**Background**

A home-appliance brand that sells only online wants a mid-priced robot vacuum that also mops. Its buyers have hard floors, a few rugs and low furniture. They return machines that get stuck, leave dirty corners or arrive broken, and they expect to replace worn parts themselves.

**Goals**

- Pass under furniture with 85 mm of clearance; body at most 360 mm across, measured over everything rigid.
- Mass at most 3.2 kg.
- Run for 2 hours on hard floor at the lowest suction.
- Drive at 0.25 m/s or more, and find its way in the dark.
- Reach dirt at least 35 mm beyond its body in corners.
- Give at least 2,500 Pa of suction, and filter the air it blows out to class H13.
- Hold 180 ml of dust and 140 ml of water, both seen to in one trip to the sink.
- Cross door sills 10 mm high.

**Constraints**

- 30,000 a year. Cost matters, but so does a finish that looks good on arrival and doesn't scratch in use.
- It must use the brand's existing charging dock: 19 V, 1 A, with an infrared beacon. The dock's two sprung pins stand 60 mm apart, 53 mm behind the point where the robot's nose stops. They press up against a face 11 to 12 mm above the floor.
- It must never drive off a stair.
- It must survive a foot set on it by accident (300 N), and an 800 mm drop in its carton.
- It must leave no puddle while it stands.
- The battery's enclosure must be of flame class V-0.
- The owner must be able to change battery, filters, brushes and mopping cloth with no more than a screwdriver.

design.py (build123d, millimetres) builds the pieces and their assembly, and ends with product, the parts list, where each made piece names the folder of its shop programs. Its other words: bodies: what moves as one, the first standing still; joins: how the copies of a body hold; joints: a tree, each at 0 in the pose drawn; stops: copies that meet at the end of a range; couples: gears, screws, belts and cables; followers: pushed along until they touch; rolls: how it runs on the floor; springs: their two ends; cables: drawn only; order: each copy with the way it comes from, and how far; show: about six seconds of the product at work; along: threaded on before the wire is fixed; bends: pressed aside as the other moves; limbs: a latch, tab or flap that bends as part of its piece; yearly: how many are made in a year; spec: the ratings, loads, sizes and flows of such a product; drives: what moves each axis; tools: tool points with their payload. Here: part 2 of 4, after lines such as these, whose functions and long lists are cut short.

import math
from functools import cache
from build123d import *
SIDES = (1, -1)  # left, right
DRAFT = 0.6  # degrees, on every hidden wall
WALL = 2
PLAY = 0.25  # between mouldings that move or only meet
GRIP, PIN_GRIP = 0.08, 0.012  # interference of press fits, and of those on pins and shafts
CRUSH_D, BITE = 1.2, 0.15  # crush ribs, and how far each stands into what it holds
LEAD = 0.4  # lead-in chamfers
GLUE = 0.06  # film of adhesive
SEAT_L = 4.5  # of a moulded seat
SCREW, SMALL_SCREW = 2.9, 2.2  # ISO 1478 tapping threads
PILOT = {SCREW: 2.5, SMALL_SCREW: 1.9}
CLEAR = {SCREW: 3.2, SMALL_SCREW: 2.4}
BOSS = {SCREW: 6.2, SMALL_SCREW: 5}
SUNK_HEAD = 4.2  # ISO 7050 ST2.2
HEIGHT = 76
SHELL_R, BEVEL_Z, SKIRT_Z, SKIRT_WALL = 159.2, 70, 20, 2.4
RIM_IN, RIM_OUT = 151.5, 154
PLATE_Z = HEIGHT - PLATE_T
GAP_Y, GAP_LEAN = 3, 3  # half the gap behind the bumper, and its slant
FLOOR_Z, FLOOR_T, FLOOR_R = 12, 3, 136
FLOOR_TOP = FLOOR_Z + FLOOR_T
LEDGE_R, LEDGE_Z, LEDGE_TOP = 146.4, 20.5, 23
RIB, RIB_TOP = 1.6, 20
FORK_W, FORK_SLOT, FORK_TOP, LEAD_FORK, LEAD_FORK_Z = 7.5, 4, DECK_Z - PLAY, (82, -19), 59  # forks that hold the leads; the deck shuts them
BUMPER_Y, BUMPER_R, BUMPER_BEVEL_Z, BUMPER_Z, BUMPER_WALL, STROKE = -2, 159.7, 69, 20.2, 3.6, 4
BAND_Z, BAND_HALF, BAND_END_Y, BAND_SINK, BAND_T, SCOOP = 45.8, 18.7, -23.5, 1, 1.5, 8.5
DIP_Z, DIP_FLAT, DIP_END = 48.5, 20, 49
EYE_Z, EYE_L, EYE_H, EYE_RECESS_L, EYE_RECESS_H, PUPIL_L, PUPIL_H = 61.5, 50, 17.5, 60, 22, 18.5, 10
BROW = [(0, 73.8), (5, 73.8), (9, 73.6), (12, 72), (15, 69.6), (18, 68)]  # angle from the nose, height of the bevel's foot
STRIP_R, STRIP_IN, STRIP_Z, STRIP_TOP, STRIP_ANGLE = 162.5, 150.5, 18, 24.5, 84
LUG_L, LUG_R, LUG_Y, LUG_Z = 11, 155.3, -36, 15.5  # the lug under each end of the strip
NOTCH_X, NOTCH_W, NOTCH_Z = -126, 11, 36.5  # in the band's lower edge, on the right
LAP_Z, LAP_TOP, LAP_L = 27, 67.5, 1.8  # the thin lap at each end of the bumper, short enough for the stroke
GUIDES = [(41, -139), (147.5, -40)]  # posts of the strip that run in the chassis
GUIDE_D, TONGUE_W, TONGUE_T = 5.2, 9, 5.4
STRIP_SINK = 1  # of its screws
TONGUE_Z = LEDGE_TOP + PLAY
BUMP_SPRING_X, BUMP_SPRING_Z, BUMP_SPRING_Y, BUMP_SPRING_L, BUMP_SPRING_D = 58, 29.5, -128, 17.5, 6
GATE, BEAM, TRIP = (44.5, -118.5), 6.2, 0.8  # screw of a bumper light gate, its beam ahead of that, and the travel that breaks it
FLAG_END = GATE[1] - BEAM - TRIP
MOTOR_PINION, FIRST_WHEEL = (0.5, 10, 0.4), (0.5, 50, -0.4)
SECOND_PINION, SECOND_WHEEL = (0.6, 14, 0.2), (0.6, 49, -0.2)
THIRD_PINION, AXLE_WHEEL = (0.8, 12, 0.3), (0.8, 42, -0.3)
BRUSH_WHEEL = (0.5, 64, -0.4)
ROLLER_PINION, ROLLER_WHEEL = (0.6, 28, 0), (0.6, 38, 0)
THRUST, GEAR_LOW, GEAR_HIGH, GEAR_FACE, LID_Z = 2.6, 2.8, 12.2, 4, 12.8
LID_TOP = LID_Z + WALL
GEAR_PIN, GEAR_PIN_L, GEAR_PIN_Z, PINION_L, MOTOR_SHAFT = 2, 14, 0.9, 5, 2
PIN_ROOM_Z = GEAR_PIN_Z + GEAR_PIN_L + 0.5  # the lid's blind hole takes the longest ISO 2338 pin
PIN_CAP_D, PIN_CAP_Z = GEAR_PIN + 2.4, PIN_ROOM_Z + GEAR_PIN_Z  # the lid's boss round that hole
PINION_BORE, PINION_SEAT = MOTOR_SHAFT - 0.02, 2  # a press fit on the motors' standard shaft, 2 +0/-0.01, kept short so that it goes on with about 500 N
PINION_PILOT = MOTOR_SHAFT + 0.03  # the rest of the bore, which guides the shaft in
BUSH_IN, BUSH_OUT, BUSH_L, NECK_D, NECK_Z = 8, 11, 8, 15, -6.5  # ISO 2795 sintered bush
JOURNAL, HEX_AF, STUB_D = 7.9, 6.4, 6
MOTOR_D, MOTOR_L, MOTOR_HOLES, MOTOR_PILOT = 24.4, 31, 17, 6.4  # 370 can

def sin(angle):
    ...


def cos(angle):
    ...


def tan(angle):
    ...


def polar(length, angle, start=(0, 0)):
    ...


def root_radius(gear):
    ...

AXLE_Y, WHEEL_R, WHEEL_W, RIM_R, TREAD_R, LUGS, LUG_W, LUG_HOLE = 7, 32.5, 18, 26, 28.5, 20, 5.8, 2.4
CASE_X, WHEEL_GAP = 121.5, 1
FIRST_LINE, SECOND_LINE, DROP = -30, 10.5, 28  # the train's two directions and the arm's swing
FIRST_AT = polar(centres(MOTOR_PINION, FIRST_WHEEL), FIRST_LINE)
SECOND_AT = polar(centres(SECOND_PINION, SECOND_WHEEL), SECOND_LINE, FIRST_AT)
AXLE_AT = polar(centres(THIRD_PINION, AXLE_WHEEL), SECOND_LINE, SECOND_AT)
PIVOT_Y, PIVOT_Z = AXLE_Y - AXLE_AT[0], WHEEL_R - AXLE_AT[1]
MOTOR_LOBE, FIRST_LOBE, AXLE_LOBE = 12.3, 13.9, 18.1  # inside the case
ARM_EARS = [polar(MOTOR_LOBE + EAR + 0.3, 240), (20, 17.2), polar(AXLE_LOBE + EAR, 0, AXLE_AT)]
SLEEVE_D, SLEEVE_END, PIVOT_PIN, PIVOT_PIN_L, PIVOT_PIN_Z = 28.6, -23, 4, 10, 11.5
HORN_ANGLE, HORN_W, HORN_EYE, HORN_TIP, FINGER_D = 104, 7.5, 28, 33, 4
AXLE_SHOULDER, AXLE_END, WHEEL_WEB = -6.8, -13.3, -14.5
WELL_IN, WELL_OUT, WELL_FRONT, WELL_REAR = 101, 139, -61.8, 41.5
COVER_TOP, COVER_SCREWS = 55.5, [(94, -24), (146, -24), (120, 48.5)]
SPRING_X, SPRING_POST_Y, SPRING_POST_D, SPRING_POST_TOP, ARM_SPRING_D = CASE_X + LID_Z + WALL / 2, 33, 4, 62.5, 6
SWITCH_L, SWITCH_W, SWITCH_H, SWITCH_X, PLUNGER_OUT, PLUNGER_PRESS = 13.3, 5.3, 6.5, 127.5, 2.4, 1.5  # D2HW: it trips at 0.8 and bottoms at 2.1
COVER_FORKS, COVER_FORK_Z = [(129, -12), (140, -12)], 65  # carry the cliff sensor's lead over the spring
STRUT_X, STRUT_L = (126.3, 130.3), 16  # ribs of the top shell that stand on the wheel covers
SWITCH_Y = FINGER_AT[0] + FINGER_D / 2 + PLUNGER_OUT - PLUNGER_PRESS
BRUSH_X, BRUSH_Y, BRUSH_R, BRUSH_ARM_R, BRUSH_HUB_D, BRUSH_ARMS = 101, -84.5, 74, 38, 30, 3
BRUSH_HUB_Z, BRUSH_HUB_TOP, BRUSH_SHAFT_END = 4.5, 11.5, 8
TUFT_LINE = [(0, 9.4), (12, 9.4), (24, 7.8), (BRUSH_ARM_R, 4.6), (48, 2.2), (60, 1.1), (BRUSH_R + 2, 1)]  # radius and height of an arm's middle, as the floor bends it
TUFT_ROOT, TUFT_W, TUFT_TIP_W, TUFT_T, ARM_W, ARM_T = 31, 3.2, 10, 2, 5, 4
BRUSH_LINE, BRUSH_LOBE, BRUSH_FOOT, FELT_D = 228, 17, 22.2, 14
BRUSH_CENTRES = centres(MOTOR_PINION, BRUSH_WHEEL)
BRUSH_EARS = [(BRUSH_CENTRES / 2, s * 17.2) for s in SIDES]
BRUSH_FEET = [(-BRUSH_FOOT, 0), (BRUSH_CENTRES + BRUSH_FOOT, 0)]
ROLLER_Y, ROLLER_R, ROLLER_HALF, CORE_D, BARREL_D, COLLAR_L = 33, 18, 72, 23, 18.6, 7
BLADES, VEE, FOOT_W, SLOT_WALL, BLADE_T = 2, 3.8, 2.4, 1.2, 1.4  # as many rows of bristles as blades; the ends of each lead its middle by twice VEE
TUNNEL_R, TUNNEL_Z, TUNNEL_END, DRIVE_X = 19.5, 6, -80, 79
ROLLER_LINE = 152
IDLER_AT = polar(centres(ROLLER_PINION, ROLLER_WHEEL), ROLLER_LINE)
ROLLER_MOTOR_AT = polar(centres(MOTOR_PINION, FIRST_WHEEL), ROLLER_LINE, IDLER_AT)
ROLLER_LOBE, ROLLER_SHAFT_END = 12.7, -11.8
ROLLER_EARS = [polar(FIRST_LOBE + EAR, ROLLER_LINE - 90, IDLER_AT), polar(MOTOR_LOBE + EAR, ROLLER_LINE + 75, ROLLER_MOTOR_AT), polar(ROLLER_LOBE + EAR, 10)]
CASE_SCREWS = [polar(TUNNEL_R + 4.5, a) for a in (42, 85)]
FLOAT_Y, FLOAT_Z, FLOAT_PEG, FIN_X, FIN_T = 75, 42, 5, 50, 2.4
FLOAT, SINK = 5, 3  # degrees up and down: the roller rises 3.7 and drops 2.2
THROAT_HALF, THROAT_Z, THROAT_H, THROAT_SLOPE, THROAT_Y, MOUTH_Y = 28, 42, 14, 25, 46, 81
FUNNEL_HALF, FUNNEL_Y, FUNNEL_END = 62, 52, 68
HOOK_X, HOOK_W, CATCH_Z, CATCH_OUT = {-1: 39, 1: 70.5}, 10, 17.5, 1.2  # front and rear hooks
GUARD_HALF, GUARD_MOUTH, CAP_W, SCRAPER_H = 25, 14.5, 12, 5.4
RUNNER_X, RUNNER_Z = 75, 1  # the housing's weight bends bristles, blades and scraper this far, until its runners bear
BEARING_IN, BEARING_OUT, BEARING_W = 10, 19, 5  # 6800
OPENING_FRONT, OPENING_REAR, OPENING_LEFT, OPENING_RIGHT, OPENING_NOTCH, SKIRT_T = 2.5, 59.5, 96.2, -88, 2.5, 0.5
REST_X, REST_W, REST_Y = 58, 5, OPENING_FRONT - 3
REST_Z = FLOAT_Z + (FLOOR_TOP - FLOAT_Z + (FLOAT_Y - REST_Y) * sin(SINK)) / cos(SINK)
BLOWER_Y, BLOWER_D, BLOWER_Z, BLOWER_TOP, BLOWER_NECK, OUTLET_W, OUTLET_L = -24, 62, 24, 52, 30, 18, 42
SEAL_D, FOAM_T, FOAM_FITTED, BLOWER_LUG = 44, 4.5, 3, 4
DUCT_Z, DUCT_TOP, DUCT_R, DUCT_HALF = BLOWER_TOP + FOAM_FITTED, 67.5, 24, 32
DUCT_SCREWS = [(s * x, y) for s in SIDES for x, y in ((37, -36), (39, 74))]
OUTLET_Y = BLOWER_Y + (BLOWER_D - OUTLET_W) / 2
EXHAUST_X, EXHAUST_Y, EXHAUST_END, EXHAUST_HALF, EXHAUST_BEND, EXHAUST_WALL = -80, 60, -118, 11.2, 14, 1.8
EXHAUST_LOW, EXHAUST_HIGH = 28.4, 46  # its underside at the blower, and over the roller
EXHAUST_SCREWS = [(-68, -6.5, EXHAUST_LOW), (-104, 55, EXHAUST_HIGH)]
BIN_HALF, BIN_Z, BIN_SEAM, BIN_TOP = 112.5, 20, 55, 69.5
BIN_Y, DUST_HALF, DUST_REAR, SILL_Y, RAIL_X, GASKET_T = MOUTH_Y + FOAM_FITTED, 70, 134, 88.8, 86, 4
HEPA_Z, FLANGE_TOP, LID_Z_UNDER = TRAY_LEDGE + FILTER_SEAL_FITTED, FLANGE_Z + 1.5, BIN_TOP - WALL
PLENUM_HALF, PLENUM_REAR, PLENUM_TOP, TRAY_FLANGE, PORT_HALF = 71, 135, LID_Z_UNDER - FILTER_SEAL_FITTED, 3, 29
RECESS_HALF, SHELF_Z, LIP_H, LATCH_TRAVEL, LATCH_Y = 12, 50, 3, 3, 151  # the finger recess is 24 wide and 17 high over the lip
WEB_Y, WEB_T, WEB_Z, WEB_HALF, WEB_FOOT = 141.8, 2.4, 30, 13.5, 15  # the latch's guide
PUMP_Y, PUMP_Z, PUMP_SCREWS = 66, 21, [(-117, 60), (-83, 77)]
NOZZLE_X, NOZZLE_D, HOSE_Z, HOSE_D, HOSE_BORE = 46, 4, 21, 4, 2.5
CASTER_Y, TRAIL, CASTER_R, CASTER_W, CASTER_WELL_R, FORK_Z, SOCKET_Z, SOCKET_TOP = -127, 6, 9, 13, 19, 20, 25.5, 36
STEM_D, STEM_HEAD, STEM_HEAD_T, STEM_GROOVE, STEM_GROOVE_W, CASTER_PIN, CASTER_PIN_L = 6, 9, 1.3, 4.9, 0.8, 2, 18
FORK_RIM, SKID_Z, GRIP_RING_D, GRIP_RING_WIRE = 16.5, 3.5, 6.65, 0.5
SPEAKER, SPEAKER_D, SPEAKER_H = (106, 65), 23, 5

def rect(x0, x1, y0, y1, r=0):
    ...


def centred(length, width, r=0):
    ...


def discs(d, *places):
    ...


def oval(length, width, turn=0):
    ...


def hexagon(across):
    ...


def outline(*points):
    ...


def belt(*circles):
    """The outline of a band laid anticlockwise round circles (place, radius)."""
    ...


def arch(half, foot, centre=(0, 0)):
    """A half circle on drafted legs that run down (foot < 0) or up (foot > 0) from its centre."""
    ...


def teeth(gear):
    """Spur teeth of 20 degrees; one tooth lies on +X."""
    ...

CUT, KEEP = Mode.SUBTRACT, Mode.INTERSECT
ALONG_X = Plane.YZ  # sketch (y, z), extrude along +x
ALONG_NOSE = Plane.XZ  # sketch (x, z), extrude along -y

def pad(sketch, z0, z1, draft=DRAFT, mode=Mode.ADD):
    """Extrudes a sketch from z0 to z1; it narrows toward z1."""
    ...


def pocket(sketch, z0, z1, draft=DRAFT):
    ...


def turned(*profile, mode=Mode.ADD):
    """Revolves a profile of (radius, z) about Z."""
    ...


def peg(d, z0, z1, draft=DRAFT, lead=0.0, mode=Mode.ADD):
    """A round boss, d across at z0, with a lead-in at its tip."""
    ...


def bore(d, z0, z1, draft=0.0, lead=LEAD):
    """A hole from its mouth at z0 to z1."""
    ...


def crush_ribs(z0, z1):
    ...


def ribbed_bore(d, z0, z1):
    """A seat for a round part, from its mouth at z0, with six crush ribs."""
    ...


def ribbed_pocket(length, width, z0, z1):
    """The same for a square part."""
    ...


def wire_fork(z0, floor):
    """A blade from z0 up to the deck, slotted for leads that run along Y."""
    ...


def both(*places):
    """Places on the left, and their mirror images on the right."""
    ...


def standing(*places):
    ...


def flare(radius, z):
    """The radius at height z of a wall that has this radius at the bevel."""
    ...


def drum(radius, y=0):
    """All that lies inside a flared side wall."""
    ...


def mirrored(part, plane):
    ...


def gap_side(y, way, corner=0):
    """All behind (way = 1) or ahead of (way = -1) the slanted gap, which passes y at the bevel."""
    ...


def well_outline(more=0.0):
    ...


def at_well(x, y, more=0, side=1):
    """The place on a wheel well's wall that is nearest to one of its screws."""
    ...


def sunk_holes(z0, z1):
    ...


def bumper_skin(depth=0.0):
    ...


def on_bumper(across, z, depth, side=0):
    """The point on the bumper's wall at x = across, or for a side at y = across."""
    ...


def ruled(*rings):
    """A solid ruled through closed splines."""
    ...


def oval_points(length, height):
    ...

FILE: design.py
def band_zone(more=0.0):
    """All that lies within the band's outline: round ends, and a dip under the sensor."""
    half, centre, rise = BAND_HALF + more, BAND_END_Y - BAND_HALF, 130 * tan(DRAFT)
    with BuildPart() as p:
        with Locations(ALONG_X):
            pad(belt(((centre, BAND_Z), half), ((centre - 130, BAND_Z), half + rise)), -170, 170, 0)
        top, low = BAND_Z + half + rise + 0.3, DIP_Z + more
        with BuildSketch(ALONG_NOSE):
            with BuildLine():
                for s in SIDES:
                    Bezier((s * DIP_FLAT, low), (s * (DIP_FLAT + 14 - more), low), (s * (DIP_END - 15 - more), top), (s * DIP_END, top))
                Line((-DIP_FLAT, low), (DIP_FLAT, low))
                Polyline((DIP_END, top), (DIP_END, HEIGHT), (-DIP_END, HEIGHT), (-DIP_END, top))
            make_face()
        extrude(amount=200, dir=(0, -1, 0), mode=CUT)
    return p.part


def bumper_recesses():
    """The seats of the band and the sensor surround, each with its scooped rim."""
    outer, inner = oval_points(EYE_RECESS_L + 1, EYE_RECESS_H + 0.5), oval_points(EYE_L + PLAY, EYE_H + PLAY)
    centre, turns = BAND_END_Y - BAND_HALF, range(0, 360, 15)
    with BuildPart() as p:
        add(band_zone())
        add(ruled([(x, -170, EYE_Z + z) for x, z in outer], [on_bumper(x, EYE_Z + z, -0.1) for x, z in outer], [on_bumper(x, EYE_Z + z, BAND_SINK) for x, z in inner], [(x, -150, EYE_Z + z) for x, z in inner]))
        add(bumper_skin(BAND_SINK + BAND_T + GLUE), mode=CUT)
    wide, tight = [polar(BAND_HALF + 2.2, a, (centre + SCOOP - 1.4, BAND_Z)) for a in turns], [polar(BAND_HALF - 0.6, a, (centre - 1, BAND_Z)) for a in turns]
    with BuildPart() as scoop:
        add(ruled([(170, y, z) for y, z in wide], [on_bumper(y, z, -0.1, 1) for y, z in wide], [on_bumper(y, z, BAND_SINK + 0.2, 1) for y, z in tight], [(140, y, z) for y, z in tight]))
        add(bumper_skin(BAND_SINK + 0.6), mode=CUT)
    return [p.part, scoop.part, scoop.part.mirror(Plane.YZ)]


def brow():
    """The wall rises into the bevel above the sensor."""
    start = (RIM_OUT - 0.5, HEIGHT - 0.8)
    with BuildPart() as p:
        for angle, z in sorted({(s * a, z) for a, z in BROW for s in SIDES}):
            with BuildSketch(Plane((0, BUMPER_Y, 0), x_dir=(sin(angle), -cos(angle), 0), z_dir=(-cos(angle), -sin(angle), 0))):
                add(outline(start, (BUMPER_R + 0.6, z - 0.6 * (start[1] - z) / (BUMPER_R - start[0])), (BUMPER_R + 0.6, 66.5), (BUMPER_R - 1.5, 66.5), (start[0], HEIGHT - 1.5)))
        loft()
        add(bumper_skin(), mode=KEEP)
    return p.part


@cache
def bumper_fittings():
    """Tongues, flags and spring pegs inside the bumper"""
    (front_x, front_y), (side_x, side_y) = GUIDES
    seat = -BUMP_SPRING_Y + BUMP_SPRING_L
    with BuildPart() as p:
        with Locations(ALONG_NOSE):
            with Locations(*both((front_x, TONGUE_Z))):
                pad(centred(TONGUE_W + 0.4, 2 * TONGUE_T + 0.4), 160, -front_y - 3.5)
            with Locations(*both((side_x + 4, TONGUE_Z))):
                pad(centred(TONGUE_W + 5, 2 * TONGUE_T + 0.8), 80, -side_y - 3.5)
            with Locations(*both((GATE[0], TONGUE_Z + 5.5))):
                pad(centred(1.9, 6), 160, -FLAG_END)
            with Locations(*both((BUMP_SPRING_X, BUMP_SPRING_Z))):
                peg(BUMP_SPRING_D + 1.5, 161, seat)
                peg(BUMP_SPRING_D - 1.6, seat, seat - 6, lead=LEAD)
        pocket(centred(340, 340), FLOOR_Z, TONGUE_Z, 0)
        add(bumper_skin(BUMPER_WALL - 0.5), mode=KEEP)
    return p.part


@cache
def make_bumper():
    inner = BUMPER_R - BUMPER_WALL
    with BuildPart() as p:
        with Locations(Location((0, BUMPER_Y, 0), 90)):
            turned((flare(BUMPER_R, BUMPER_Z), BUMPER_Z), (flare(BUMPER_R, BUMPER_BEVEL_Z), BUMPER_BEVEL_Z), (RIM_OUT, HEIGHT), (RIM_IN + 0.8, HEIGHT - 0.2), (RIM_IN + 0.3, HEIGHT - 0.7), (RIM_IN + 0.3, PLATE_Z + 0.9), (RIM_IN + 1.3, PLATE_Z + 0.6), (flare(inner, 69.2), 69.2), (flare(inner, BUMPER_Z), BUMPER_Z))
        add(gap_side(-GAP_Y, -1, corner=3), mode=KEEP)
        add(brow())
        with BuildPart():
            with Locations(ALONG_NOSE):
                for s in SIDES:
                    pad(outline(*[(s * flare(r, z), z) for r, z in ((inner + 0.3, LAP_Z), (inner + 2.1, LAP_Z), (inner + 2.1, LAP_TOP), (inner + 0.3, LAP_TOP))]), GAP_Y + 3, 0)
            add(gap_side(LAP_L - GAP_Y, -1), mode=KEEP)
        for recess in bumper_recesses():
            add(recess, mode=CUT)
        with Locations(ALONG_NOSE):
            with Locations((0, EYE_Z)):
                pocket(oval(PUPIL_L + 6, PUPIL_H + 2), 100, 170, 0)
            windows = [rect(-18, 18, 36, 46, 2)] + [rect(s * x0, s * x1, 35, 58, 3) for s in SIDES for x0, x1 in ((52, 84), (90, 116), (122, 143))]
            for window in windows:
                pocket(window, 40, 170, 0)  # infrared windows behind the band
        add(bumper_fittings())
        with Locations(*both(*GUIDES)):
            bore(PILOT[SMALL_SCREW], TONGUE_Z, TONGUE_Z + TONGUE_T + 0.2, DRAFT, 0.3)
    return p.part


def make_band():
    with BuildPart() as p:
        add(band_zone(-PLAY))
        with Locations(ALONG_NOSE):
            pocket(rect(NOTCH_X - NOTCH_W / 2, NOTCH_X + NOTCH_W / 2, BUMPER_Z, NOTCH_Z, 1.5), 115, 80)
        add(bumper_skin(BAND_SINK), mode=KEEP)
        add(bumper_skin(BAND_SINK + BAND_T), mode=CUT)
    return p.part


def make_sensor_surround():
    with BuildPart() as p:
        with Locations(ALONG_NOSE.location * Pos(0, EYE_Z)):
            pad(oval(EYE_L - PLAY, EYE_H - PLAY) - oval(PUPIL_L, PUPIL_H), 140, 170, 0)
        add(bumper_skin(BAND_SINK - 0.2), mode=KEEP)
        add(bumper_skin(BAND_SINK + BAND_T), mode=CUT)
    return p.part


def make_bumper_strip():
    seat = flare(BUMPER_R, BUMPER_Z) + 0.1
    with BuildPart() as p:
        with BuildSketch(Plane((0, BUMPER_Y, 0), x_dir=(-sin(STRIP_ANGLE), -cos(STRIP_ANGLE), 0), z_dir=(-cos(STRIP_ANGLE), sin(STRIP_ANGLE), 0))):
            add(outline((STRIP_IN, STRIP_Z), (STRIP_R - 0.5, STRIP_Z), (STRIP_R, STRIP_Z + 0.5), (STRIP_R - 0.1, STRIP_TOP - 1), (seat + 0.5, STRIP_TOP), (seat + 0.05, STRIP_TOP), (seat, BUMPER_Z), (STRIP_IN, BUMPER_Z)))
        revolve(axis=Axis((0, BUMPER_Y, 0), (0, 0, 1)), revolution_arc=2 * STRIP_ANGLE)
        with Locations(*both(GUIDES[0])):
            pad(belt(((0, 0), 4), ((0, -11), 4)), STRIP_Z, BUMPER_Z, 0)
        with Locations(*both(GUIDES[1])):
            pad(discs(7), STRIP_Z, BUMPER_Z, 0)
        with BuildPart():
            turned((LUG_R, STRIP_Z), (LUG_R + WALL, STRIP_Z), (LUG_R + WALL - 0.1, LUG_Z), (LUG_R + 0.1, LUG_Z))
            pad(rect(-170, 170, LUG_Y - LUG_L / 2, LUG_Y + LUG_L / 2), STRIP_Z, LUG_Z, mode=KEEP)
        with Locations(*both(*GUIDES)):
            peg(GUIDE_D - 0.1, BUMPER_Z, TONGUE_Z, 0, lead=0.3)
            bore(SUNK_HEAD + 0.2, STRIP_Z, STRIP_Z + STRIP_SINK, lead=0)
            sunk_holes(STRIP_Z + STRIP_SINK, TONGUE_Z)
    return p.part


# Gears and gear cases


def gear_wheel(gear, hub_d):
    """A toothed wheel on z = 0, cored from below down to a web."""
    pad(teeth(gear), 0, GEAR_FACE, 0)
    turned((hub_d / 2, 0), (root_radius(gear) - 1.4, 0), (root_radius(gear) - 1.5, GEAR_FACE - WALL), (hub_d / 2 + 0.1, GEAR_FACE - WALL), mode=CUT)


def cluster_gear(wheel, pinion):
    length, hub_d = GEAR_HIGH - GEAR_LOW, GEAR_PIN + 3
    with BuildPart() as p:
        gear_wheel(wheel, hub_d)
        pad(teeth(pinion), GEAR_FACE, length, 0)
        if root_radius(pinion) > hub_d + 1:
            turned((hub_d / 2, length), (root_radius(pinion) - 1.4, length), (root_radius(pinion) - 1.5, GEAR_FACE), (hub_d / 2 + 0.1, GEAR_FACE), mode=CUT)
        bore(GEAR_PIN + 0.1, 0, length, lead=0)
        bore(GEAR_PIN + 0.22, 0, length - SEAT_L, DRAFT, 0.3)
    return p.part


def make_first_gear():
    return cluster_gear(FIRST_WHEEL, SECOND_PINION)


def make_second_gear():
    return cluster_gear(SECOND_WHEEL, THIRD_PINION)


def make_brush_cluster():
    return cluster_gear(BRUSH_WHEEL, MOTOR_PINION)


def make_roller_cluster():
    return cluster_gear(FIRST_WHEEL, ROLLER_PINION)


def output_gear(gear, top, shoulder, end, stub=True, screw=True):
    """A gear on its own hollow shaft, at the heights of its case: a journal in the bush, then a hexagon."""
    hub_d = JOURNAL + 1.5
    with BuildPart() as p:
        with Locations(Location((0, 0, top), (180, 0, 0))):
            gear_wheel(gear, hub_d - 1 if stub else hub_d)
        if top - GEAR_FACE > GEAR_LOW:
            peg(hub_d, top - GEAR_FACE, GEAR_LOW)
        peg(JOURNAL, GEAR_LOW, shoulder, lead=0.08)
        pad(hexagon(HEX_AF), shoulder, end + LEAD)
        pad(hexagon(HEX_AF - 0.15), end + LEAD, end, 40)
        if stub:
            if top < GEAR_HIGH:
                peg(hub_d - 1, top, GEAR_HIGH)
            peg(STUB_D, GEAR_HIGH, LID_TOP, 0, lead=LEAD)
        bore(3.4, LID_TOP if stub else top, end + (9 if screw else WALL), DRAFT, lead=0)
        if screw:
            bore(PILOT[SCREW], end, end + 9, DRAFT, 0.3)
    return p.part


def make_axle_gear():
    return output_gear(AXLE_WHEEL, GEAR_LOW + GEAR_FACE, AXLE_SHOULDER, AXLE_END)


def make_brush_gear():
    return output_gear(BRUSH_WHEEL, GEAR_LOW + GEAR_FACE, BRUSH_HUB_TOP - LEDGE_TOP, BRUSH_SHAFT_END - LEDGE_TOP, stub=False)


def make_roller_gear():
    return output_gear(ROLLER_WHEEL, GEAR_HIGH, AXLE_SHOULDER, ROLLER_SHAFT_END, screw=False)


def make_pinion():
    with BuildPart() as p:
        pad(teeth(MOTOR_PINION), 0, PINION_L, 0)
        bore(PINION_BORE, 0, PINION_L, lead=0)
        bore(PINION_PILOT, 0, PINION_L - PINION_SEAT, lead=0.15)
    return p.part


def motor_holes(place, line):
    return [polar(MOTOR_HOLES / 2, line + s * 90, place) for s in SIDES]


def motor_seat(place, line, z0, z1, clear):
    with Locations(place):
        bore(MOTOR_PILOT + 0.15, z0, z1, lead=0.3)
    pocket(discs(clear, *motor_holes(place, line)), z0, z1, 0)


def case_tub(lobes, ears, pins, output):
    """Floor, wall, screw ears, pin bosses and bush neck of a gear case. The lid takes each pin's other end, and shuts it in."""
    pad(lobes(WALL), 0, LID_Z)
    with Locations(*ears):
        peg(BOSS[SMALL_SCREW], 0, LID_Z)
    pocket(lobes(0.1), LID_Z, WALL)
    with Locations(*ears):
        bore(PILOT[SMALL_SCREW], LID_Z, WALL + 1, DRAFT, 0.3)
    with Locations(*pins):
        peg(GEAR_PIN + 3, WALL, THRUST, 0)
        bore(GEAR_PIN - PIN_GRIP, THRUST, GEAR_PIN_Z, lead=0.2)
    with Locations(output):
        peg(NECK_D, 0, NECK_Z, lead=LEAD)
        ribbed_bore(BUSH_OUT, WALL, THRUST - BUSH_L)
        bore(BUSH_IN + 1, NECK_Z, WALL, lead=0)


def case_lid(lobes, ears, pins):
    pad(lobes(WALL) + discs(BOSS[SMALL_SCREW], *ears), LID_Z, LID_TOP, 0)
    pocket(discs(CLEAR[SMALL_SCREW], *ears), LID_Z, LID_TOP, 0)
    with Locations(*pins):
        peg(PIN_CAP_D, GEAR_HIGH + 0.2, LID_Z, 0)
        peg(PIN_CAP_D, LID_TOP, PIN_CAP_Z, lead=LEAD)
        bore(GEAR_PIN + 0.02, GEAR_HIGH + 0.2, PIN_ROOM_Z, lead=0.3)


def stub_bearing(place):
    with Locations(place):
        peg(STUB_D + 3, GEAR_HIGH + 0.2, LID_Z, 0)
        bore(STUB_D + 0.2, GEAR_HIGH + 0.2, LID_TOP)


# Drive wheels


def arm_lobes(more):
    return belt(((0, 0), MOTOR_LOBE + more), (FIRST_AT, FIRST_LOBE + more), (AXLE_AT, AXLE_LOBE + more))


@cache
def make_left_arm():
    """The gear case that swings about its motor"""
    shoulder = WELL_IN + 0.5 - CASE_X
    with BuildPart() as p:
        turned((MOTOR_LOBE + 1, 0), (SLEEVE_D / 2 + 1, 0), (SLEEVE_D / 2 + 1, WALL), (MOTOR_LOBE + 1, WALL))
        case_tub(arm_lobes, ARM_EARS, [FIRST_AT, SECOND_AT], AXLE_AT)
        turned((MOTOR_D / 2 + 0.1, 0), (SLEEVE_D / 2 + 1, 0), (SLEEVE_D / 2 + 0.8, shoulder), (SLEEVE_D / 2, shoulder), (SLEEVE_D / 2, SLEEVE_END + LEAD), (SLEEVE_D / 2 - LEAD, SLEEVE_END), (MOTOR_D / 2 + 0.7, SLEEVE_END), (MOTOR_D / 2 + 0.33, SLEEVE_END + LEAD))
        with Locations(AXLE_AT):
            turned((10, 0), (11.5, 0), (11.4, -4), (10.1, -4))  # hair lip, which runs in the wheel
        motor_seat((0, 0), FIRST_LINE, 0, WALL, 3.3)
    return p.part


def make_right_arm():
    return mirrored(make_left_arm(), Plane.XY)


@cache
def make_left_arm_lid():
    """With the horn that takes the spring, meets the stop and presses the drop switch"""
    with BuildPart() as p:
        case_lid(arm_lobes, ARM_EARS, [FIRST_AT, SECOND_AT])
        stub_bearing(AXLE_AT)
        pad(belt((polar(MOTOR_LOBE - 2, HORN_ANGLE), HORN_W / 2), (polar(HORN_TIP, HORN_ANGLE), HORN_W / 2)), LID_Z, LID_TOP, 0)
        pocket(discs(2, polar(HORN_EYE, HORN_ANGLE)), LID_Z, LID_TOP, 0)
        with Locations(polar(HORN_TIP, HORN_ANGLE)):
            peg(FINGER_D + 0.15, LID_Z, SWITCH_X - 2 - CASE_X, lead=LEAD)
        peg(PIVOT_PIN + 4, LID_Z, PIVOT_PIN_Z - 1.2)
        peg(PIVOT_PIN + 4, LID_TOP, WELL_OUT - PLAY - CASE_X)
        bore(PIVOT_PIN - 2 * PIN_GRIP, WELL_OUT - PLAY - CASE_X, PIVOT_PIN_Z)
    return p.part


def make_right_arm_lid():
    return mirrored(make_left_arm_lid(), Plane.XY)


def make_wheel():
    """z = 0 is the outer face. The hexagon carries the torque; the thread-forming screw only keeps the wheel on."""
    seat, floor = AXLE_SHOULDER + WHEEL_GAP, WHEEL_WEB + WALL
    with BuildPart() as p:
        turned((0, floor - WALL), (RIM_R - 2.4, floor - WALL), (RIM_R - 2.3, -WHEEL_W), (RIM_R - 0.05, -WHEEL_W), (RIM_R, floor - WALL), (RIM_R - 0.15, 0), (RIM_R - 2, 0), (RIM_R - 2.3, floor), (0, floor))
        turned((12.2, floor), (13.9, floor), (13.75, -0.5), (12.35, -0.5))  # runs round the arm's hair lip
        peg(HEX_AF + 5, floor, seat)
        with PolarLocations((RIM_R + 11.5) / 2, 6):
            pad(centred(RIM_R - 14.5, 1.5), floor, -2)
        pocket(hexagon(HEX_AF + 0.1), seat, floor)
        pocket(hexagon(HEX_AF + 0.1 + 2 * LEAD), seat, seat - LEAD, 44)
        bore(CLEAR[SCREW], floor - WALL, floor, lead=0)
    return p.part


def make_tyre():
    lug, hole = rect(TREAD_R - 1, math.sqrt(WHEEL_R**2 - (LUG_W / 2 - 1.2) ** 2), -LUG_W / 2, LUG_W / 2, 1.2), WHEEL_R - 3
    with BuildPart() as p:
        with BuildSketch():
            Circle(TREAD_R)
            with PolarLocations(0, LUGS):
                add(lug)
            with PolarLocations(hole, LUGS):
                Circle(LUG_HOLE / 2, mode=CUT)
        extrude(amount=-WHEEL_W)
        turned((0, 0), (RIM_R - 0.15, 0), (RIM_R, WHEEL_WEB), (RIM_R - 0.05, -WHEEL_W), (0, -WHEEL_W), mode=CUT)
    return p.part

def horn_stop():
    """Where the horn's rear edge passes the cover's top at full drop."""
    angle = HORN_ANGLE - DROP
    return PIVOT_Y + (COVER_TOP - PIVOT_Z) / tan(angle) + HORN_W / 2 / sin(angle)


def fender(radius, more, top):
    """The hump over the tyre, above this height."""
    lean = radius * tan(1.2)
    with BuildPart() as p:
        with Locations(ALONG_X.location * Pos(AXLE_Y, WHEEL_R)):
            turned((0, WELL_IN - more - 0.2), (radius, WELL_IN - more - 0.2 + lean), (radius, CASE_X + more - lean + 1.3), (0, CASE_X + more + 1.3))
        pad(rect(0, 170, -100, 100), top, HEIGHT, 0, KEEP)
    return p.part


@cache
def cover_room():
    with BuildPart() as p:
        pad(well_outline(0.15), PIVOT_Z, COVER_TOP - WALL)
        add(fender(WHEEL_R + 1.4, -0.4, COVER_TOP - WALL - 1))
        with Locations(ALONG_X):
            pad(arch(SLEEVE_D / 2 + PLAY / 2, -2, (PIVOT_Y, PIVOT_Z)), WELL_IN - 3, WELL_IN + 1, 0)
            pad(arch(PIVOT_PIN / 2 + PLAY / 2, -2, (PIVOT_Y, PIVOT_Z)), WELL_OUT - 1, CASE_X + PIVOT_PIN_Z + PIVOT_PIN_L + 0.3, 0)
    return p.part


@cache
def make_left_wheel_cover():
    """Dust cover of a wheel: it closes the arm's bearings and carries both stops, the spring and the switch"""
    roof, horn_x = COVER_TOP - WALL, SPRING_X
    with BuildPart() as p:
        pad(well_outline(WALL + 0.15), PIVOT_Z, COVER_TOP)
        add(fender(WHEEL_R + 3.4, WALL - 0.4, COVER_TOP - WALL / 2))
        for x, y in COVER_SCREWS:
            pad(belt(((x, y), 3.5), (at_well(x, y), 3.5)), PIVOT_Z, PIVOT_Z + 2.5, 0)
        with Locations((WELL_OUT + 3.2, PIVOT_Y)):
            pad(centred(5.6, 9), PIVOT_Z, PIVOT_Z + 4.5)
        with Locations((SWITCH_X, SWITCH_Y + SWITCH_H / 2)):
            pad(centred(SWITCH_W + 3.6, SWITCH_H + 3.6), COVER_TOP, COVER_TOP + SEAT_L)
            ribbed_pocket(SWITCH_W, SWITCH_H, COVER_TOP + SEAT_L, COVER_TOP)
        with Locations((horn_x, SPRING_POST_Y)):
            peg(SPRING_POST_D + 0.1, COVER_TOP, SPRING_POST_TOP, lead=LEAD)
            pad(rect(-RIB / 2, RIB / 2, 0, WELL_REAR + 1 - SPRING_POST_Y), COVER_TOP, COVER_TOP + 3.5)  # buttress under the spring's hook
        with Locations(*standing(*[(x, y, 90) for x, y in COVER_FORKS])):
            wire_fork(COVER_TOP, COVER_FORK_Z)
        add(cover_room(), mode=CUT)
        pad(rect(STRUT_X[0] - 1.5, horn_x + 2, AXLE_Y - 4, AXLE_Y + 4), roof, WHEEL_R + AXLE_LOBE + WALL, 0)  # upper stop, across the whole gear case and under the top shell's struts
        pocket(rect(SWITCH_X - 3, horn_x + 1.5, WELL_FRONT + 3, PIVOT_Y - 3) + rect(horn_x - 1.5, horn_x + 1.5, WELL_FRONT + 3, horn_stop()), roof, COVER_TOP, 0)
        pocket(discs(CLEAR[SCREW], *COVER_SCREWS), PIVOT_Z, PIVOT_Z + 2.5, 0)
    return p.part


def make_right_wheel_cover():
    return mirrored(make_left_wheel_cover(), Plane.YZ)


# Caster


def make_caster_fork():
    """About the stem, at its height above the floor. Its cheeks are skids that lift the roller onto a sill."""
    outer, rim, cheek = CASTER_WELL_R - 1, FORK_RIM, CASTER_W / 2 + 0.4
    skid = belt(((TRAIL, SKID_Z + 3.5), 3.5), ((TRAIL + 2, FORK_Z), 2), ((-13.2, FORK_Z), 2), ((-13, rim + 1.5), 2), ((1.5, SKID_Z + 2.1), 2))
    with BuildPart() as p:
        peg(2 * outer, rim, FORK_Z + WALL, lead=1.2)
        bore(2 * outer - 3.2, rim, FORK_Z, DRAFT, lead=0)
        for s in SIDES:
            with BuildPart():
                pad(rect(s * (cheek - 0.12), s * (cheek + 2.25), -16, 16), FORK_Z + 1, SKID_Z - 1)
                with Locations(ALONG_X):
                    pad(skid, -12, 12, 0, KEEP)
        peg(STEM_D + 2 * WALL, FORK_Z + WALL, SOCKET_Z)
        bore(STEM_D - 4 * PIN_GRIP, FORK_Z, SOCKET_Z)
        with Locations(ALONG_X.location * Pos(TRAIL, CASTER_R)):
            pocket(discs(CASTER_PIN - PIN_GRIP), -12, 12, 0)
    return p.part


def make_caster_roller():
    half = CASTER_W / 2
    with BuildPart() as p:
        with BuildSketch(Plane.XZ):
            with BuildLine():
                ThreePointArc((CASTER_R - 1.5, -half), (CASTER_R, 0), (CASTER_R - 1.5, half))
                Polyline((CASTER_R - 1.5, half), (0, half), (0, -half), (CASTER_R - 1.5, -half))
            make_face()
        revolve(axis=Axis.Z)
        for s in SIDES:
            turned((2.8, s * half), (CASTER_R - 2.9, s * half), (CASTER_R - 3.1, s), (3, s), mode=CUT)
        bore(CASTER_PIN + 0.2, -half, half, lead=0.3)
    return p.part


STEM_GROOVE_Z, STEM_L = SOCKET_TOP - FORK_Z - 0.1, SOCKET_TOP - FORK_Z + 3


def make_caster_stem():
    """The grip ring in its groove springs out above the socket, so the caster pulls out for cleaning."""
    r, groove = STEM_D / 2, STEM_GROOVE / 2
    with BuildPart() as p:
        turned((0, -STEM_HEAD_T), (STEM_HEAD / 2 - 0.3, -STEM_HEAD_T), (STEM_HEAD / 2, 0.3 - STEM_HEAD_T), (STEM_HEAD / 2, 0), (r, 0), (r, STEM_GROOVE_Z), (groove, STEM_GROOVE_Z), (groove, STEM_GROOVE_Z + STEM_GROOVE_W), (r, STEM_GROOVE_Z + STEM_GROOVE_W), (r, STEM_L - LEAD), (r - LEAD, STEM_L), (0, STEM_L))
    return p.part


# Side brushes


def brush_lobes(more):
    return discs(2 * (BRUSH_LOBE + more), (0, 0), (BRUSH_CENTRES, 0))


def make_brush_case():
    with BuildPart() as p:
        case_tub(brush_lobes, BRUSH_EARS, [(BRUSH_CENTRES, 0)], (0, 0))
        for x, _ in BRUSH_FEET:
            pad(belt(((x, 0), 3), ((x - math.copysign(4, x), 0), 3)) - brush_lobes(1), 0, WALL, 0)
        pocket(discs(CLEAR[SMALL_SCREW], *BRUSH_FEET), 0, WALL, 0)
    return p.part


def make_brush_lid():
    with BuildPart() as p:
        case_lid(brush_lobes, BRUSH_EARS, [(BRUSH_CENTRES, 0)])
        motor_seat((0, 0), 0, LID_TOP, LID_Z, 2.8)
        inner = MOTOR_PILOT + 0.8
        pad(discs(inner + 3.6) - discs(inner) & rect(-10, 1.2, -10, 10), LID_Z, GEAR_LOW + GEAR_FACE + 0.1)  # half round the pinion: it takes the brush's upward thrust on the gear's hub
    return p.part


def arm_sheet(thickness):
    """What a side brush's arm sweeps, so thick about its middle line."""
    with BuildPart() as p:
        with BuildSketch(Plane.XZ):
            with BuildLine():
                for s in SIDES:
                    Spline(*[(r, z + s * thickness / 2) for r, z in TUFT_LINE[1:]], tangents=((1, 0), (1, 0)))
                for r, z in (TUFT_LINE[1], TUFT_LINE[-1]):
                    Line((r, z - thickness / 2), (r, z + thickness / 2))
            make_face()
            add(rect(0, TUFT_LINE[1][0], TUFT_LINE[0][1] - thickness / 2, TUFT_LINE[0][1] + thickness / 2))
        revolve(axis=Axis.Z)
    return p.part.rotate(Axis.Z, 60)


@cache
def bristle_tuft():
    """A bundle of nylon bristles, along +X from the brush's axis."""
    root, tip, strands = TUFT_W / 2, TUFT_TIP_W / 2, 5
    with BuildPart() as p:
        with BuildSketch():
            with BuildLine():
                for s in SIDES:
                    Line((TUFT_ROOT, s * root), (BRUSH_ARM_R + 1, s * root))
                    TangentArc((BRUSH_ARM_R + 1, s * root), (BRUSH_R, s * tip), tangent=(1, 0))
                Line((TUFT_ROOT, -root), (TUFT_ROOT, root))
                ThreePointArc((BRUSH_R, -tip), (BRUSH_R + 0.6, 0), (BRUSH_R, tip))
            make_face()
            for k in range(1, strands):
                y = 2 * k / strands - 1
                add(outline((BRUSH_ARM_R + 12, y * (root + 0.1)), (BRUSH_R + 1, y * tip - 0.25), (BRUSH_R + 1, y * tip + 0.25)), mode=CUT)
        extrude(amount=BRUSH_HUB_TOP)
        add(arm_sheet(TUFT_T), mode=KEEP)
    return p.part


def make_side_brush():
    """Hub and soft arms, moulded over the tufts; at their height above the floor."""
    with BuildPart() as p:
        with PolarLocations(0, BRUSH_ARMS):
            pad(rect(4, BRUSH_ARM_R, -ARM_W / 2, ARM_W / 2), 0, BRUSH_HUB_TOP + 1, 0)
        add(arm_sheet(ARM_T), mode=KEEP)
        turned((0, BRUSH_HUB_Z), (5.5, BRUSH_HUB_Z), (BRUSH_HUB_D / 2, BRUSH_HUB_TOP - 1), (BRUSH_HUB_D / 2 - 0.1, BRUSH_HUB_TOP), (0, BRUSH_HUB_TOP))  # slopes up past the edge of a 10 mm sill
        pocket(hexagon(HEX_AF + 0.1), BRUSH_HUB_TOP, BRUSH_SHAFT_END)
        pocket(hexagon(HEX_AF + 0.1 + 2 * LEAD), BRUSH_HUB_TOP, BRUSH_HUB_TOP - LEAD, 44)
        bore(CLEAR[SCREW], BRUSH_HUB_Z, BRUSH_SHAFT_END, lead=0)
        bore(BOSS[SCREW] - 0.3, BRUSH_HUB_Z, BRUSH_SHAFT_END - WALL, lead=0)  # sinks the screw's head, which a sill would catch
        with PolarLocations(0, BRUSH_ARMS):
            add(bristle_tuft(), mode=CUT)
    return p.part


def make_felt_washer():
    with BuildPart() as p:
        pad(discs(FELT_D) - discs(BUSH_IN), 0, LEDGE_TOP + NECK_Z - FLOOR_TOP, 0)
    return p.part


# Roller


def tunnel(more, centre=(ROLLER_Y, ROLLER_R)):
    return arch(TUNNEL_R + more, TUNNEL_Z - ROLLER_R, centre)


CATCHES = [(k * HOOK_X[s], ROLLER_Y + s * (TUNNEL_R + WALL), s) for s in SIDES for k in SIDES]
THROAT_WALL, TUNNEL_REAR = 2.2, ROLLER_Y + TUNNEL_R + WALL


def ramp(y, above=0.0):
    """A point of the throat's sloping floor, or so much above it."""
    return y, THROAT_Z - THROAT_H / 2 + above - (MOUTH_Y - y) * tan(THROAT_SLOPE)


def throat_side(low, high, front=THROAT_Y, rear=MOUTH_Y):
    return outline(ramp(front, low), ramp(rear, low), ramp(rear, high), ramp(front, high))


def throat_plan(more, front, rear):
    """A funnel that gathers the dirt from the roller's whole length."""
    back = more * tan(math.degrees(math.atan2(FUNNEL_HALF - THROAT_HALF, FUNNEL_END - FUNNEL_Y)) / 2)
    side = [(FUNNEL_HALF + more, front), (FUNNEL_HALF + more, FUNNEL_Y + back), (THROAT_HALF + more, FUNNEL_END + back), (THROAT_HALF + more, rear)]
    return outline(*side, *[(-x, y) for x, y in side[::-1]])


def under_throat():
    """The lower edge of the throat and of the fins, from the tunnel's foot to the mouth."""
    return (TUNNEL_REAR + 0.5, TUNNEL_Z), ramp(TUNNEL_REAR + 0.7, -THROAT_WALL), ramp(MOUTH_Y, -THROAT_WALL)


@cache
def throat_room():
    """The open channel, and the seat of its lid."""
    with BuildPart() as p:
        for more, floor in ((0, 0), (THROAT_WALL + PLAY, THROAT_H)):
            with BuildPart():
                pad(throat_plan(more + 0.4, THROAT_Y - 0.35, MOUTH_Y + 5), 60, 10)
                with Locations(ALONG_X):
                    pad(throat_side(floor, 50, ROLLER_Y, MOUTH_Y + 10), -DRIVE_X, DRIVE_X, 0, KEEP)
    return p.part


def make_throat_lid():
    with BuildPart() as p:
        pad(throat_plan(THROAT_WALL, THROAT_Y + 0.1, MOUTH_Y), TUNNEL_Z, 60, 0)
        with Locations(ALONG_X):
            pad(throat_side(THROAT_H, THROAT_H + THROAT_WALL, ROLLER_Y, MOUTH_Y + 2), -DRIVE_X, DRIVE_X, 0, KEEP)
    return p.part


def fin_side():
    return outline((ROLLER_Y, TUNNEL_Z), *under_throat()[:2], polar(4.2, -50, (FLOAT_Y, FLOAT_Z)), polar(4.2, 100, (FLOAT_Y, FLOAT_Z)), (ROLLER_Y, ROLLER_R + TUNNEL_R)) + discs(8.5, (FLOAT_Y, FLOAT_Z))


@cache
def tunnel_room():
    """The roller's tunnel, and the slot for its bearing cap."""
    with BuildPart() as p:
        with Locations(ALONG_X):
            pad(tunnel(0), TUNNEL_END - 4, DRIVE_X + 1, 0)
        pad(rect(TUNNEL_END - 0.2, 100, 0, 70), TUNNEL_Z, 60, mode=KEEP)
        with Locations(ALONG_X):
            pad(arch(CAP_W / 2 + 0.1, TUNNEL_Z - ROLLER_R, (ROLLER_Y, ROLLER_R)), TUNNEL_END - 4, TUNNEL_END + 1, 0)
    return p.part


@cache
def make_roller_housing():
    """It rides on the floor, and swings about the pegs at the throat's mouth; the gear case is screwed to its left end."""
    with BuildPart() as p:
        with Locations(ALONG_X):
            pad(tunnel(WALL), TUNNEL_END - 4, DRIVE_X, 0)
        pad(rect(TUNNEL_END - WALL - 0.2, 100, 0, 70), TUNNEL_Z, 60, mode=KEEP)
        with BuildPart():
            pad(throat_plan(2.6, THROAT_Y, MOUTH_Y + 0.3), TUNNEL_Z, 60)
            with Locations(ALONG_X):
                pad(outline((ROLLER_Y, TUNNEL_Z), *under_throat()[:2], ramp(MOUTH_Y + 2, -THROAT_WALL), ramp(MOUTH_Y + 2, THROAT_H), ramp(ROLLER_Y, THROAT_H)), -DRIVE_X, DRIVE_X, 0, KEEP)
        with BuildPart():
            with Locations(*both((FIN_X, 0))):
                pad(rect(-FIN_T / 2 - 0.3, FIN_T / 2 + 0.3, TUNNEL_REAR + 2, MOUTH_Y), TUNNEL_Z, 60)
            with Locations(ALONG_X):
                pad(fin_side(), -60, 60, 0, KEEP)
        for s in SIDES:
            with Locations(ALONG_X.location * Pos(FLOAT_Y, FLOAT_Z)):
                peg(FLOAT_PEG - 0.1, s * FIN_X, s * (FIN_X + 6), 0, lead=LEAD)
        for x, y, s in CATCHES:
            pad(rect(x - HOOK_W / 2, x + HOOK_W / 2, y - s, y + s * CATCH_OUT), TUNNEL_Z, CATCH_Z)
        with Locations(*both((REST_X, 0))):
            pad(rect(-REST_W / 2, REST_W / 2, REST_Y, ROLLER_Y - TUNNEL_R), REST_Z, REST_Z + 2.4)  # lower stops, for when the robot is lifted
            pad(rect(-REST_W / 2, REST_W / 2, ROLLER_Y - TUNNEL_R - WALL - 0.3, ROLLER_Y - TUNNEL_R), REST_Z, TUNNEL_Z)
        with BuildPart():
            with Locations(on_roller()):
                for place in CASE_SCREWS:
                    pad(arch(BOSS[SMALL_SCREW] / 2, -11, place), 0, -11, 0)
            pad(rect(DRIVE_X - 10.4, 100, 0, 70), TUNNEL_Z, 60, mode=KEEP)
        with Locations(*[on_roller(place) for place in CASE_SCREWS]):
            bore(PILOT[SMALL_SCREW], 0, -8.5, DRAFT, 0.3)
        pad(rect(-1, 1, ROLLER_Y - 3, ROLLER_Y + 3), ROLLER_R + TUNNEL_R, FLOAT_Z + (DUCT_Z - FLOAT_Z - (FLOAT_Y - ROLLER_Y + 3) * sin(FLOAT)) / cos(FLOAT))  # upper stop
        add([tunnel_room(), throat_room()], mode=CUT)
    return p.part


def roller_lobes(more):
    return belt(((0, 0), ROLLER_LOBE + more), (IDLER_AT, FIRST_LOBE + more), (ROLLER_MOTOR_AT, MOTOR_LOBE + more), (IDLER_AT, FIRST_LOBE + more))


def make_roller_case():
    with BuildPart() as p:
        pad(tunnel(WALL, (0, 0)) + [belt((place, 3), ((0.8 * place[0], 0.8 * place[1]), 3)) for place in CASE_SCREWS] - discs(CLEAR[SMALL_SCREW], *CASE_SCREWS), 0, WALL, 0)
        case_tub(roller_lobes, ROLLER_EARS, [IDLER_AT], (0, 0))
        pad(discs(2 * TUNNEL_R - 0.2) - discs(2 * TUNNEL_R - 2.8) & rect(-25, 25, 0, 25), 0, -2, 0)  # spigot in the housing
        motor_seat(ROLLER_MOTOR_AT, ROLLER_LINE, 0, WALL, 3.3)
    return p.part


def make_roller_lid():
    with BuildPart() as p:
        case_lid(roller_lobes, ROLLER_EARS, [IDLER_AT])
        stub_bearing((0, 0))
    return p.part


def chevron(thickness, longer=0.0):
    """A strip of the roller as (y, z), seen from its tip. Its ends lead, so that it sweeps toward the throat."""
    end = ROLLER_HALF - COLLAR_L + longer
    lead = VEE * (2 * end / (end - longer) - 1)
    line = [(lead, -end), (-VEE, 0), (lead, end)]
    return outline(*[(y + thickness / 2, z) for y, z in line], *[(y - thickness / 2, z) for y, z in line[::-1]])


def make_roller_core():
    """Along Z: the drive socket at the top, the bearing seat at the bottom. Each strip stands in a slot whose ends the collars shut."""
    r, barrel, end, socket = CORE_D / 2, BARREL_D / 2, ROLLER_HALF - COLLAR_L, DRIVE_X + ROLLER_SHAFT_END - 0.5
    with BuildPart() as p:
        with Locations(*[Rot(0, 0, 180 * k / BLADES) * ALONG_X.location for k in range(2 * BLADES)]):
            pad(chevron(FOOT_W + 2 * SLOT_WALL + 0.2, 1), barrel - 3, r + 1)
            pocket(chevron(FOOT_W + 2 * GLUE + 0.1, 2), r + 1, barrel - 3)
        peg(CORE_D, -end, end, 0, mode=KEEP)
        turned((0, ROLLER_HALF), (r - LEAD, ROLLER_HALF), (r, ROLLER_HALF - LEAD), (r, end), (barrel, end), (barrel, -end), (r, -end), (r, LEAD - ROLLER_HALF), (r - LEAD, -ROLLER_HALF), (0, -ROLLER_HALF))
        bore(BARREL_D - 2 * WALL, -ROLLER_HALF, socket - WALL, DRAFT, lead=0)
        turned((6, ROLLER_HALF), (r - WALL, ROLLER_HALF), (r - WALL - 0.1, end + WALL), (6.1, end + WALL), mode=CUT)  # cored round the socket
        ribbed_bore(BEARING_OUT, -ROLLER_HALF, BEARING_W - ROLLER_HALF)
        pocket(hexagon(HEX_AF + 0.2), ROLLER_HALF, socket)
        pocket(hexagon(HEX_AF + 0.2 + 2 * LEAD), ROLLER_HALF, ROLLER_HALF - LEAD, 44)
    return p.part


def roller_strip(thickness):
    """It stands along +X, with its foot in a slot of the core."""
    with BuildPart() as p:
        with Locations(ALONG_X):
            pad(chevron(FOOT_W, -0.2), 0, ROLLER_R, 0)
        peg(CORE_D + 1, -ROLLER_HALF, ROLLER_HALF, 0, mode=KEEP)
        with Locations(ALONG_X):
            pad(chevron(thickness, -0.2), 0, ROLLER_R + 1, 0)
        turned((BARREL_D / 2, -ROLLER_HALF), (ROLLER_R, -ROLLER_HALF), (ROLLER_R, ROLLER_HALF), (BARREL_D / 2, ROLLER_HALF), mode=KEEP)
    return p.part


def make_roller_blade():
    return roller_strip(BLADE_T)


def bristle_strip():
    return roller_strip(FOOT_W)


def make_roller_cap():
    """Along Z from the roller's end; -Y is down."""
    end = TUNNEL_END - WALL + ROLLER_HALF
    with BuildPart() as p:
        turned((0, 0), (BEARING_IN / 2 + 1.2, 0), (BEARING_IN / 2 + 1.2, -0.6), (CORE_D / 2, -0.6), (CORE_D / 2, -2.1), (0, -2.1))
        peg(BEARING_IN - PLAY, 0, BEARING_W, lead=LEAD)
        with PolarLocations((BEARING_IN - CRUSH_D) / 2 + BITE, 6):
            crush_ribs(BEARING_W, 0)
        pad(arch(CAP_W / 2, TUNNEL_Z + 0.1 - ROLLER_R), -2.1, end)
        pocket(arch(CAP_W / 2 - 1.8, TUNNEL_Z + 1.9 - ROLLER_R), end, -2.1)
        bore(BEARING_IN - 3.6, -2.1, BEARING_W - 1.6, DRAFT, lead=0)
    return p.part


def make_guard():
    """About the roller's axis, at its height above the floor. Its hooks slope both ways, so it pulls off by its edge."""
    base, end = TUNNEL_Z - WALL, TUNNEL_END - WALL - 0.3
    with BuildPart() as p:
        plate = rect(end - WALL, DRIVE_X - 0.5, -GUARD_HALF, GUARD_HALF, 2)
        pad(plate, TUNNEL_Z, TUNNEL_Z - 0.9, 0)
        pad(plate, TUNNEL_Z - 0.9, base, 44)
        pocket(centred(2 * ROLLER_HALF - 2, 2 * GUARD_MOUTH, 1), TUNNEL_Z, base, 0)
        pad(rect(-ROLLER_HALF + 2, ROLLER_HALF - 2, GUARD_MOUTH, GUARD_MOUTH + 1.6), base, base - 1, 0)  # backs the scraper
        for s in SIDES:
            with Locations(ALONG_X):
                pad(outline((-20, base), (-6, RUNNER_Z), (6, RUNNER_Z), (20, base)), s * RUNNER_X - 1, s * RUNNER_X + 1, 0)
        pad(rect(end - WALL, end, -CAP_W / 2, CAP_W / 2), TUNNEL_Z, TUNNEL_Z + 8)  # locks the bearing cap
        for s in SIDES:
            pad(rect(TUNNEL_END, TUNNEL_END + WALL, s * (CAP_W / 2 + 3), s * (TUNNEL_R - 3)), TUNNEL_Z, TUNNEL_Z + 4)  # keep the guard from sliding off the cap
        for x, y, s in CATCHES:
            face = y - ROLLER_Y + s * (CATCH_OUT + 0.1)
            pocket(rect(x - HOOK_W / 2, x + HOOK_W / 2, face - s * 1.5, face + s * WALL * tan(DRAFT)), base, TUNNEL_Z)
            with BuildPart():
                with Locations(ALONG_X):
                    pad(outline((face, TUNNEL_Z), (face + s * 1.4, TUNNEL_Z), (face + s * 1.1, CATCH_Z + 2.8), (face + s * 0.3, CATCH_Z + 2.8), (face - s * 0.85, CATCH_Z + 1), (face - s * 0.85, CATCH_Z + 0.65), (face - s * 0.12, CATCH_Z - 0.08)), x - HOOK_W, x + HOOK_W, 0)
                pad(rect(x - HOOK_W / 2 + 1, x + HOOK_W / 2 - 1, -40, 40), TUNNEL_Z, CATCH_Z + 3, mode=KEEP)
    return p.part


def make_scraper():
    with BuildPart() as p:
        pad(centred(2 * ROLLER_HALF - 4, SCRAPER_H, 0.5), 0, 1, 0)
    return p.part


def make_roller_skirt():
    """A soft lip on the chassis' floor that shuts the gap round the floating housing."""
    half = TUNNEL_R + WALL + 0.3
    with BuildPart() as p:
        with BuildSketch():
            add(rect(OPENING_RIGHT - 4, OPENING_LEFT + 2.2, OPENING_FRONT - 4, OPENING_REAR + 4, 1))
            add(rect(DRIVE_X - 5, OPENING_LEFT + 2.2, OPENING_FRONT - OPENING_NOTCH - 4, ROLLER_Y, 1))
            add(rect(TUNNEL_END - WALL - 0.5, DRIVE_X + WALL + 0.3, ROLLER_Y - half, ROLLER_Y + half + 0.6), mode=CUT)
            add(rect(DRIVE_X - 0.3, DRIVE_X + LID_TOP + 0.3, OPENING_FRONT + 2.5, ROLLER_Y + 18.2), mode=CUT)
            for x, y, s in CATCHES:
                add(rect(x - HOOK_W / 2 - 0.3, x + HOOK_W / 2 + 0.3, y - s, y + s * (CATCH_OUT + 1.8)), mode=CUT)
            with Locations(*both((REST_X, REST_Y))):
                Rectangle(REST_W + 2, 9, mode=CUT)
            with Locations(*both((NOZZLE_X, PUMP_Y))):
                Circle(NOZZLE_D / 2 + 2.2, mode=CUT)
            with Locations(SPEAKER):
                Circle(SPEAKER_D / 2 + 2.2, mode=CUT)
        extrude(amount=SKIRT_T)
    return p.part


# Air


def duct_outline(more=0.0):
    return (belt(((0, BLOWER_Y), DUCT_R + more), ((0, MOUTH_Y), DUCT_HALF + more)) & rect(-50, 50, -100, MOUTH_Y + (0 if more >= 0 else 5)))


def make_duct():
    with BuildPart() as p:
        pad(duct_outline(), DUCT_Z, DUCT_TOP)
        for x, y in DUCT_SCREWS:
            pad(belt(((x, y), 3.6), ((x / 2, y), 3.6)), DUCT_Z, DUCT_Z + WALL, 0)
        pocket(duct_outline(-WALL + 0.1), DUCT_TOP, DUCT_Z + WALL)
        pad(rect(1 - DUCT_HALF, DUCT_HALF - 1, MOUTH_Y - WALL, MOUTH_Y - 0.05), DUCT_Z + WALL, FLANGE_TOP)  # backs the gasket
        pocket(discs(CLEAR[SCREW], *DUCT_SCREWS), DUCT_Z, DUCT_Z + WALL, 0)
        with Locations((0, BLOWER_Y)):
            bore(BLOWER_NECK + 0.6, DUCT_Z, DUCT_Z + WALL)
    return p.part


def make_duct_lid():
    with BuildPart() as p:
        pad(duct_outline(), 0, WALL, 0)
        pad(duct_outline(-WALL - 0.1) - duct_outline(-WALL - 1.3) & rect(-50, 50, -100, MOUTH_Y - 3), 0, -1.5, 0)  # tongue
    return p.part


def make_blower_seal():
    with BuildPart() as p:
        pad(discs(SEAL_D) - discs(BLOWER_NECK + 1), 0, FOAM_T, 0)
    return p.part


def exhaust_plan(half):
    with BuildSketch() as s:
        with BuildLine():
            FilletPolyline((0, OUTLET_Y), (EXHAUST_X, OUTLET_Y), (EXHAUST_X, EXHAUST_Y), (EXHAUST_END - 20, EXHAUST_Y), radius=EXHAUST_BEND)
            offset(amount=half)
        make_face()
    return s.sketch


def exhaust_tub(wall):
    """The duct's outside, or with a wall its channel, which runs out at both ends."""
    plan = exhaust_plan(EXHAUST_HALF - wall) & rect(EXHAUST_END - 5 * wall, 5 * wall - OUTLET_L - 0.1, -50, 100)
    with BuildPart() as p:
        pad(plan, FORK_TOP, EXHAUST_HIGH + wall)
        pad(plan & rect(-170, 0, -50, OUTLET_Y + EXHAUST_HALF - wall + 0.6), FORK_TOP, EXHAUST_LOW + wall)
    return p.part


def make_exhaust_duct():
    """Leads the blower's air over the roller to the corner behind the right wheel, where the slots are; the deck is its lid."""
    with BuildPart() as p:
        add(exhaust_tub(0))
        add(exhaust_tub(EXHAUST_WALL), mode=CUT)
        for x, y, z in EXHAUST_SCREWS:
            pocket(discs(CLEAR[SMALL_SCREW], (x, y)), z, z + EXHAUST_WALL, 0)
    return p.part


def bin_inlet():
    """As (x, z)."""
    return rect(-THROAT_HALF, THROAT_HALF, THROAT_Z - THROAT_H / 2, THROAT_Z + THROAT_H / 2, 1)


def make_bin_gasket():
    with BuildPart() as p:
        pad(rect(-DUCT_HALF - 1, DUCT_HALF + 1, THROAT_Z - THROAT_H / 2 - 5, BIN_SEAM - 1, 2) - bin_inlet(), 0, GASKET_T, 0)
    return p.part


def make_duct_gasket():
    with BuildPart() as p:
        pad(rect(-DUCT_HALF - 1, DUCT_HALF + 1, DUCT_Z, BIN_TOP + 0.5, 1) - rect(-PORT_HALF, PORT_HALF, FLANGE_TOP, LID_Z_UNDER, 1), 0, GASKET_T, 0)
    return p.part


# Bin, tank and mop


def bin_plan(z0, z1):
    """The solid outline of the bin between two heights."""
    pad(rect(-BIN_HALF, BIN_HALF, BIN_Y - 5, 170), z0, z1)
    add(drum(SHELL_R), mode=KEEP)
    pocket(rect(-170, 170, 0, BIN_Y), z0, z1, 0)


def dust_plan(more=0.0):
    return rect(-DUST_HALF - more, DUST_HALF + more, BIN_Y + WALL - 5 * more, DUST_REAR + more)


def latch_well(slot, play, more=0.0):
    """The finger recess, and ahead of it the slot for the latch's web."""
    front, rear = WEB_Y - play - more, WEB_Y + WEB_T + play + more
    return rect(-RECESS_HALF - more, RECESS_HALF + more, front, 170) + rect(-slot - play - more, slot + play + more, front, rear)


def tank_plan(less=0.0):
    side, wall = BIN_HALF - WALL - 0.2 - less, WALL - 0.3 + less
    return (discs(2 * (flare(SHELL_R, BIN_SEAM) - 1.8 - less)) & rect(-side, side, BIN_Y + WALL + less, 170)) - dust_plan(wall) - latch_well(WEB_FOOT, 0.45, wall)
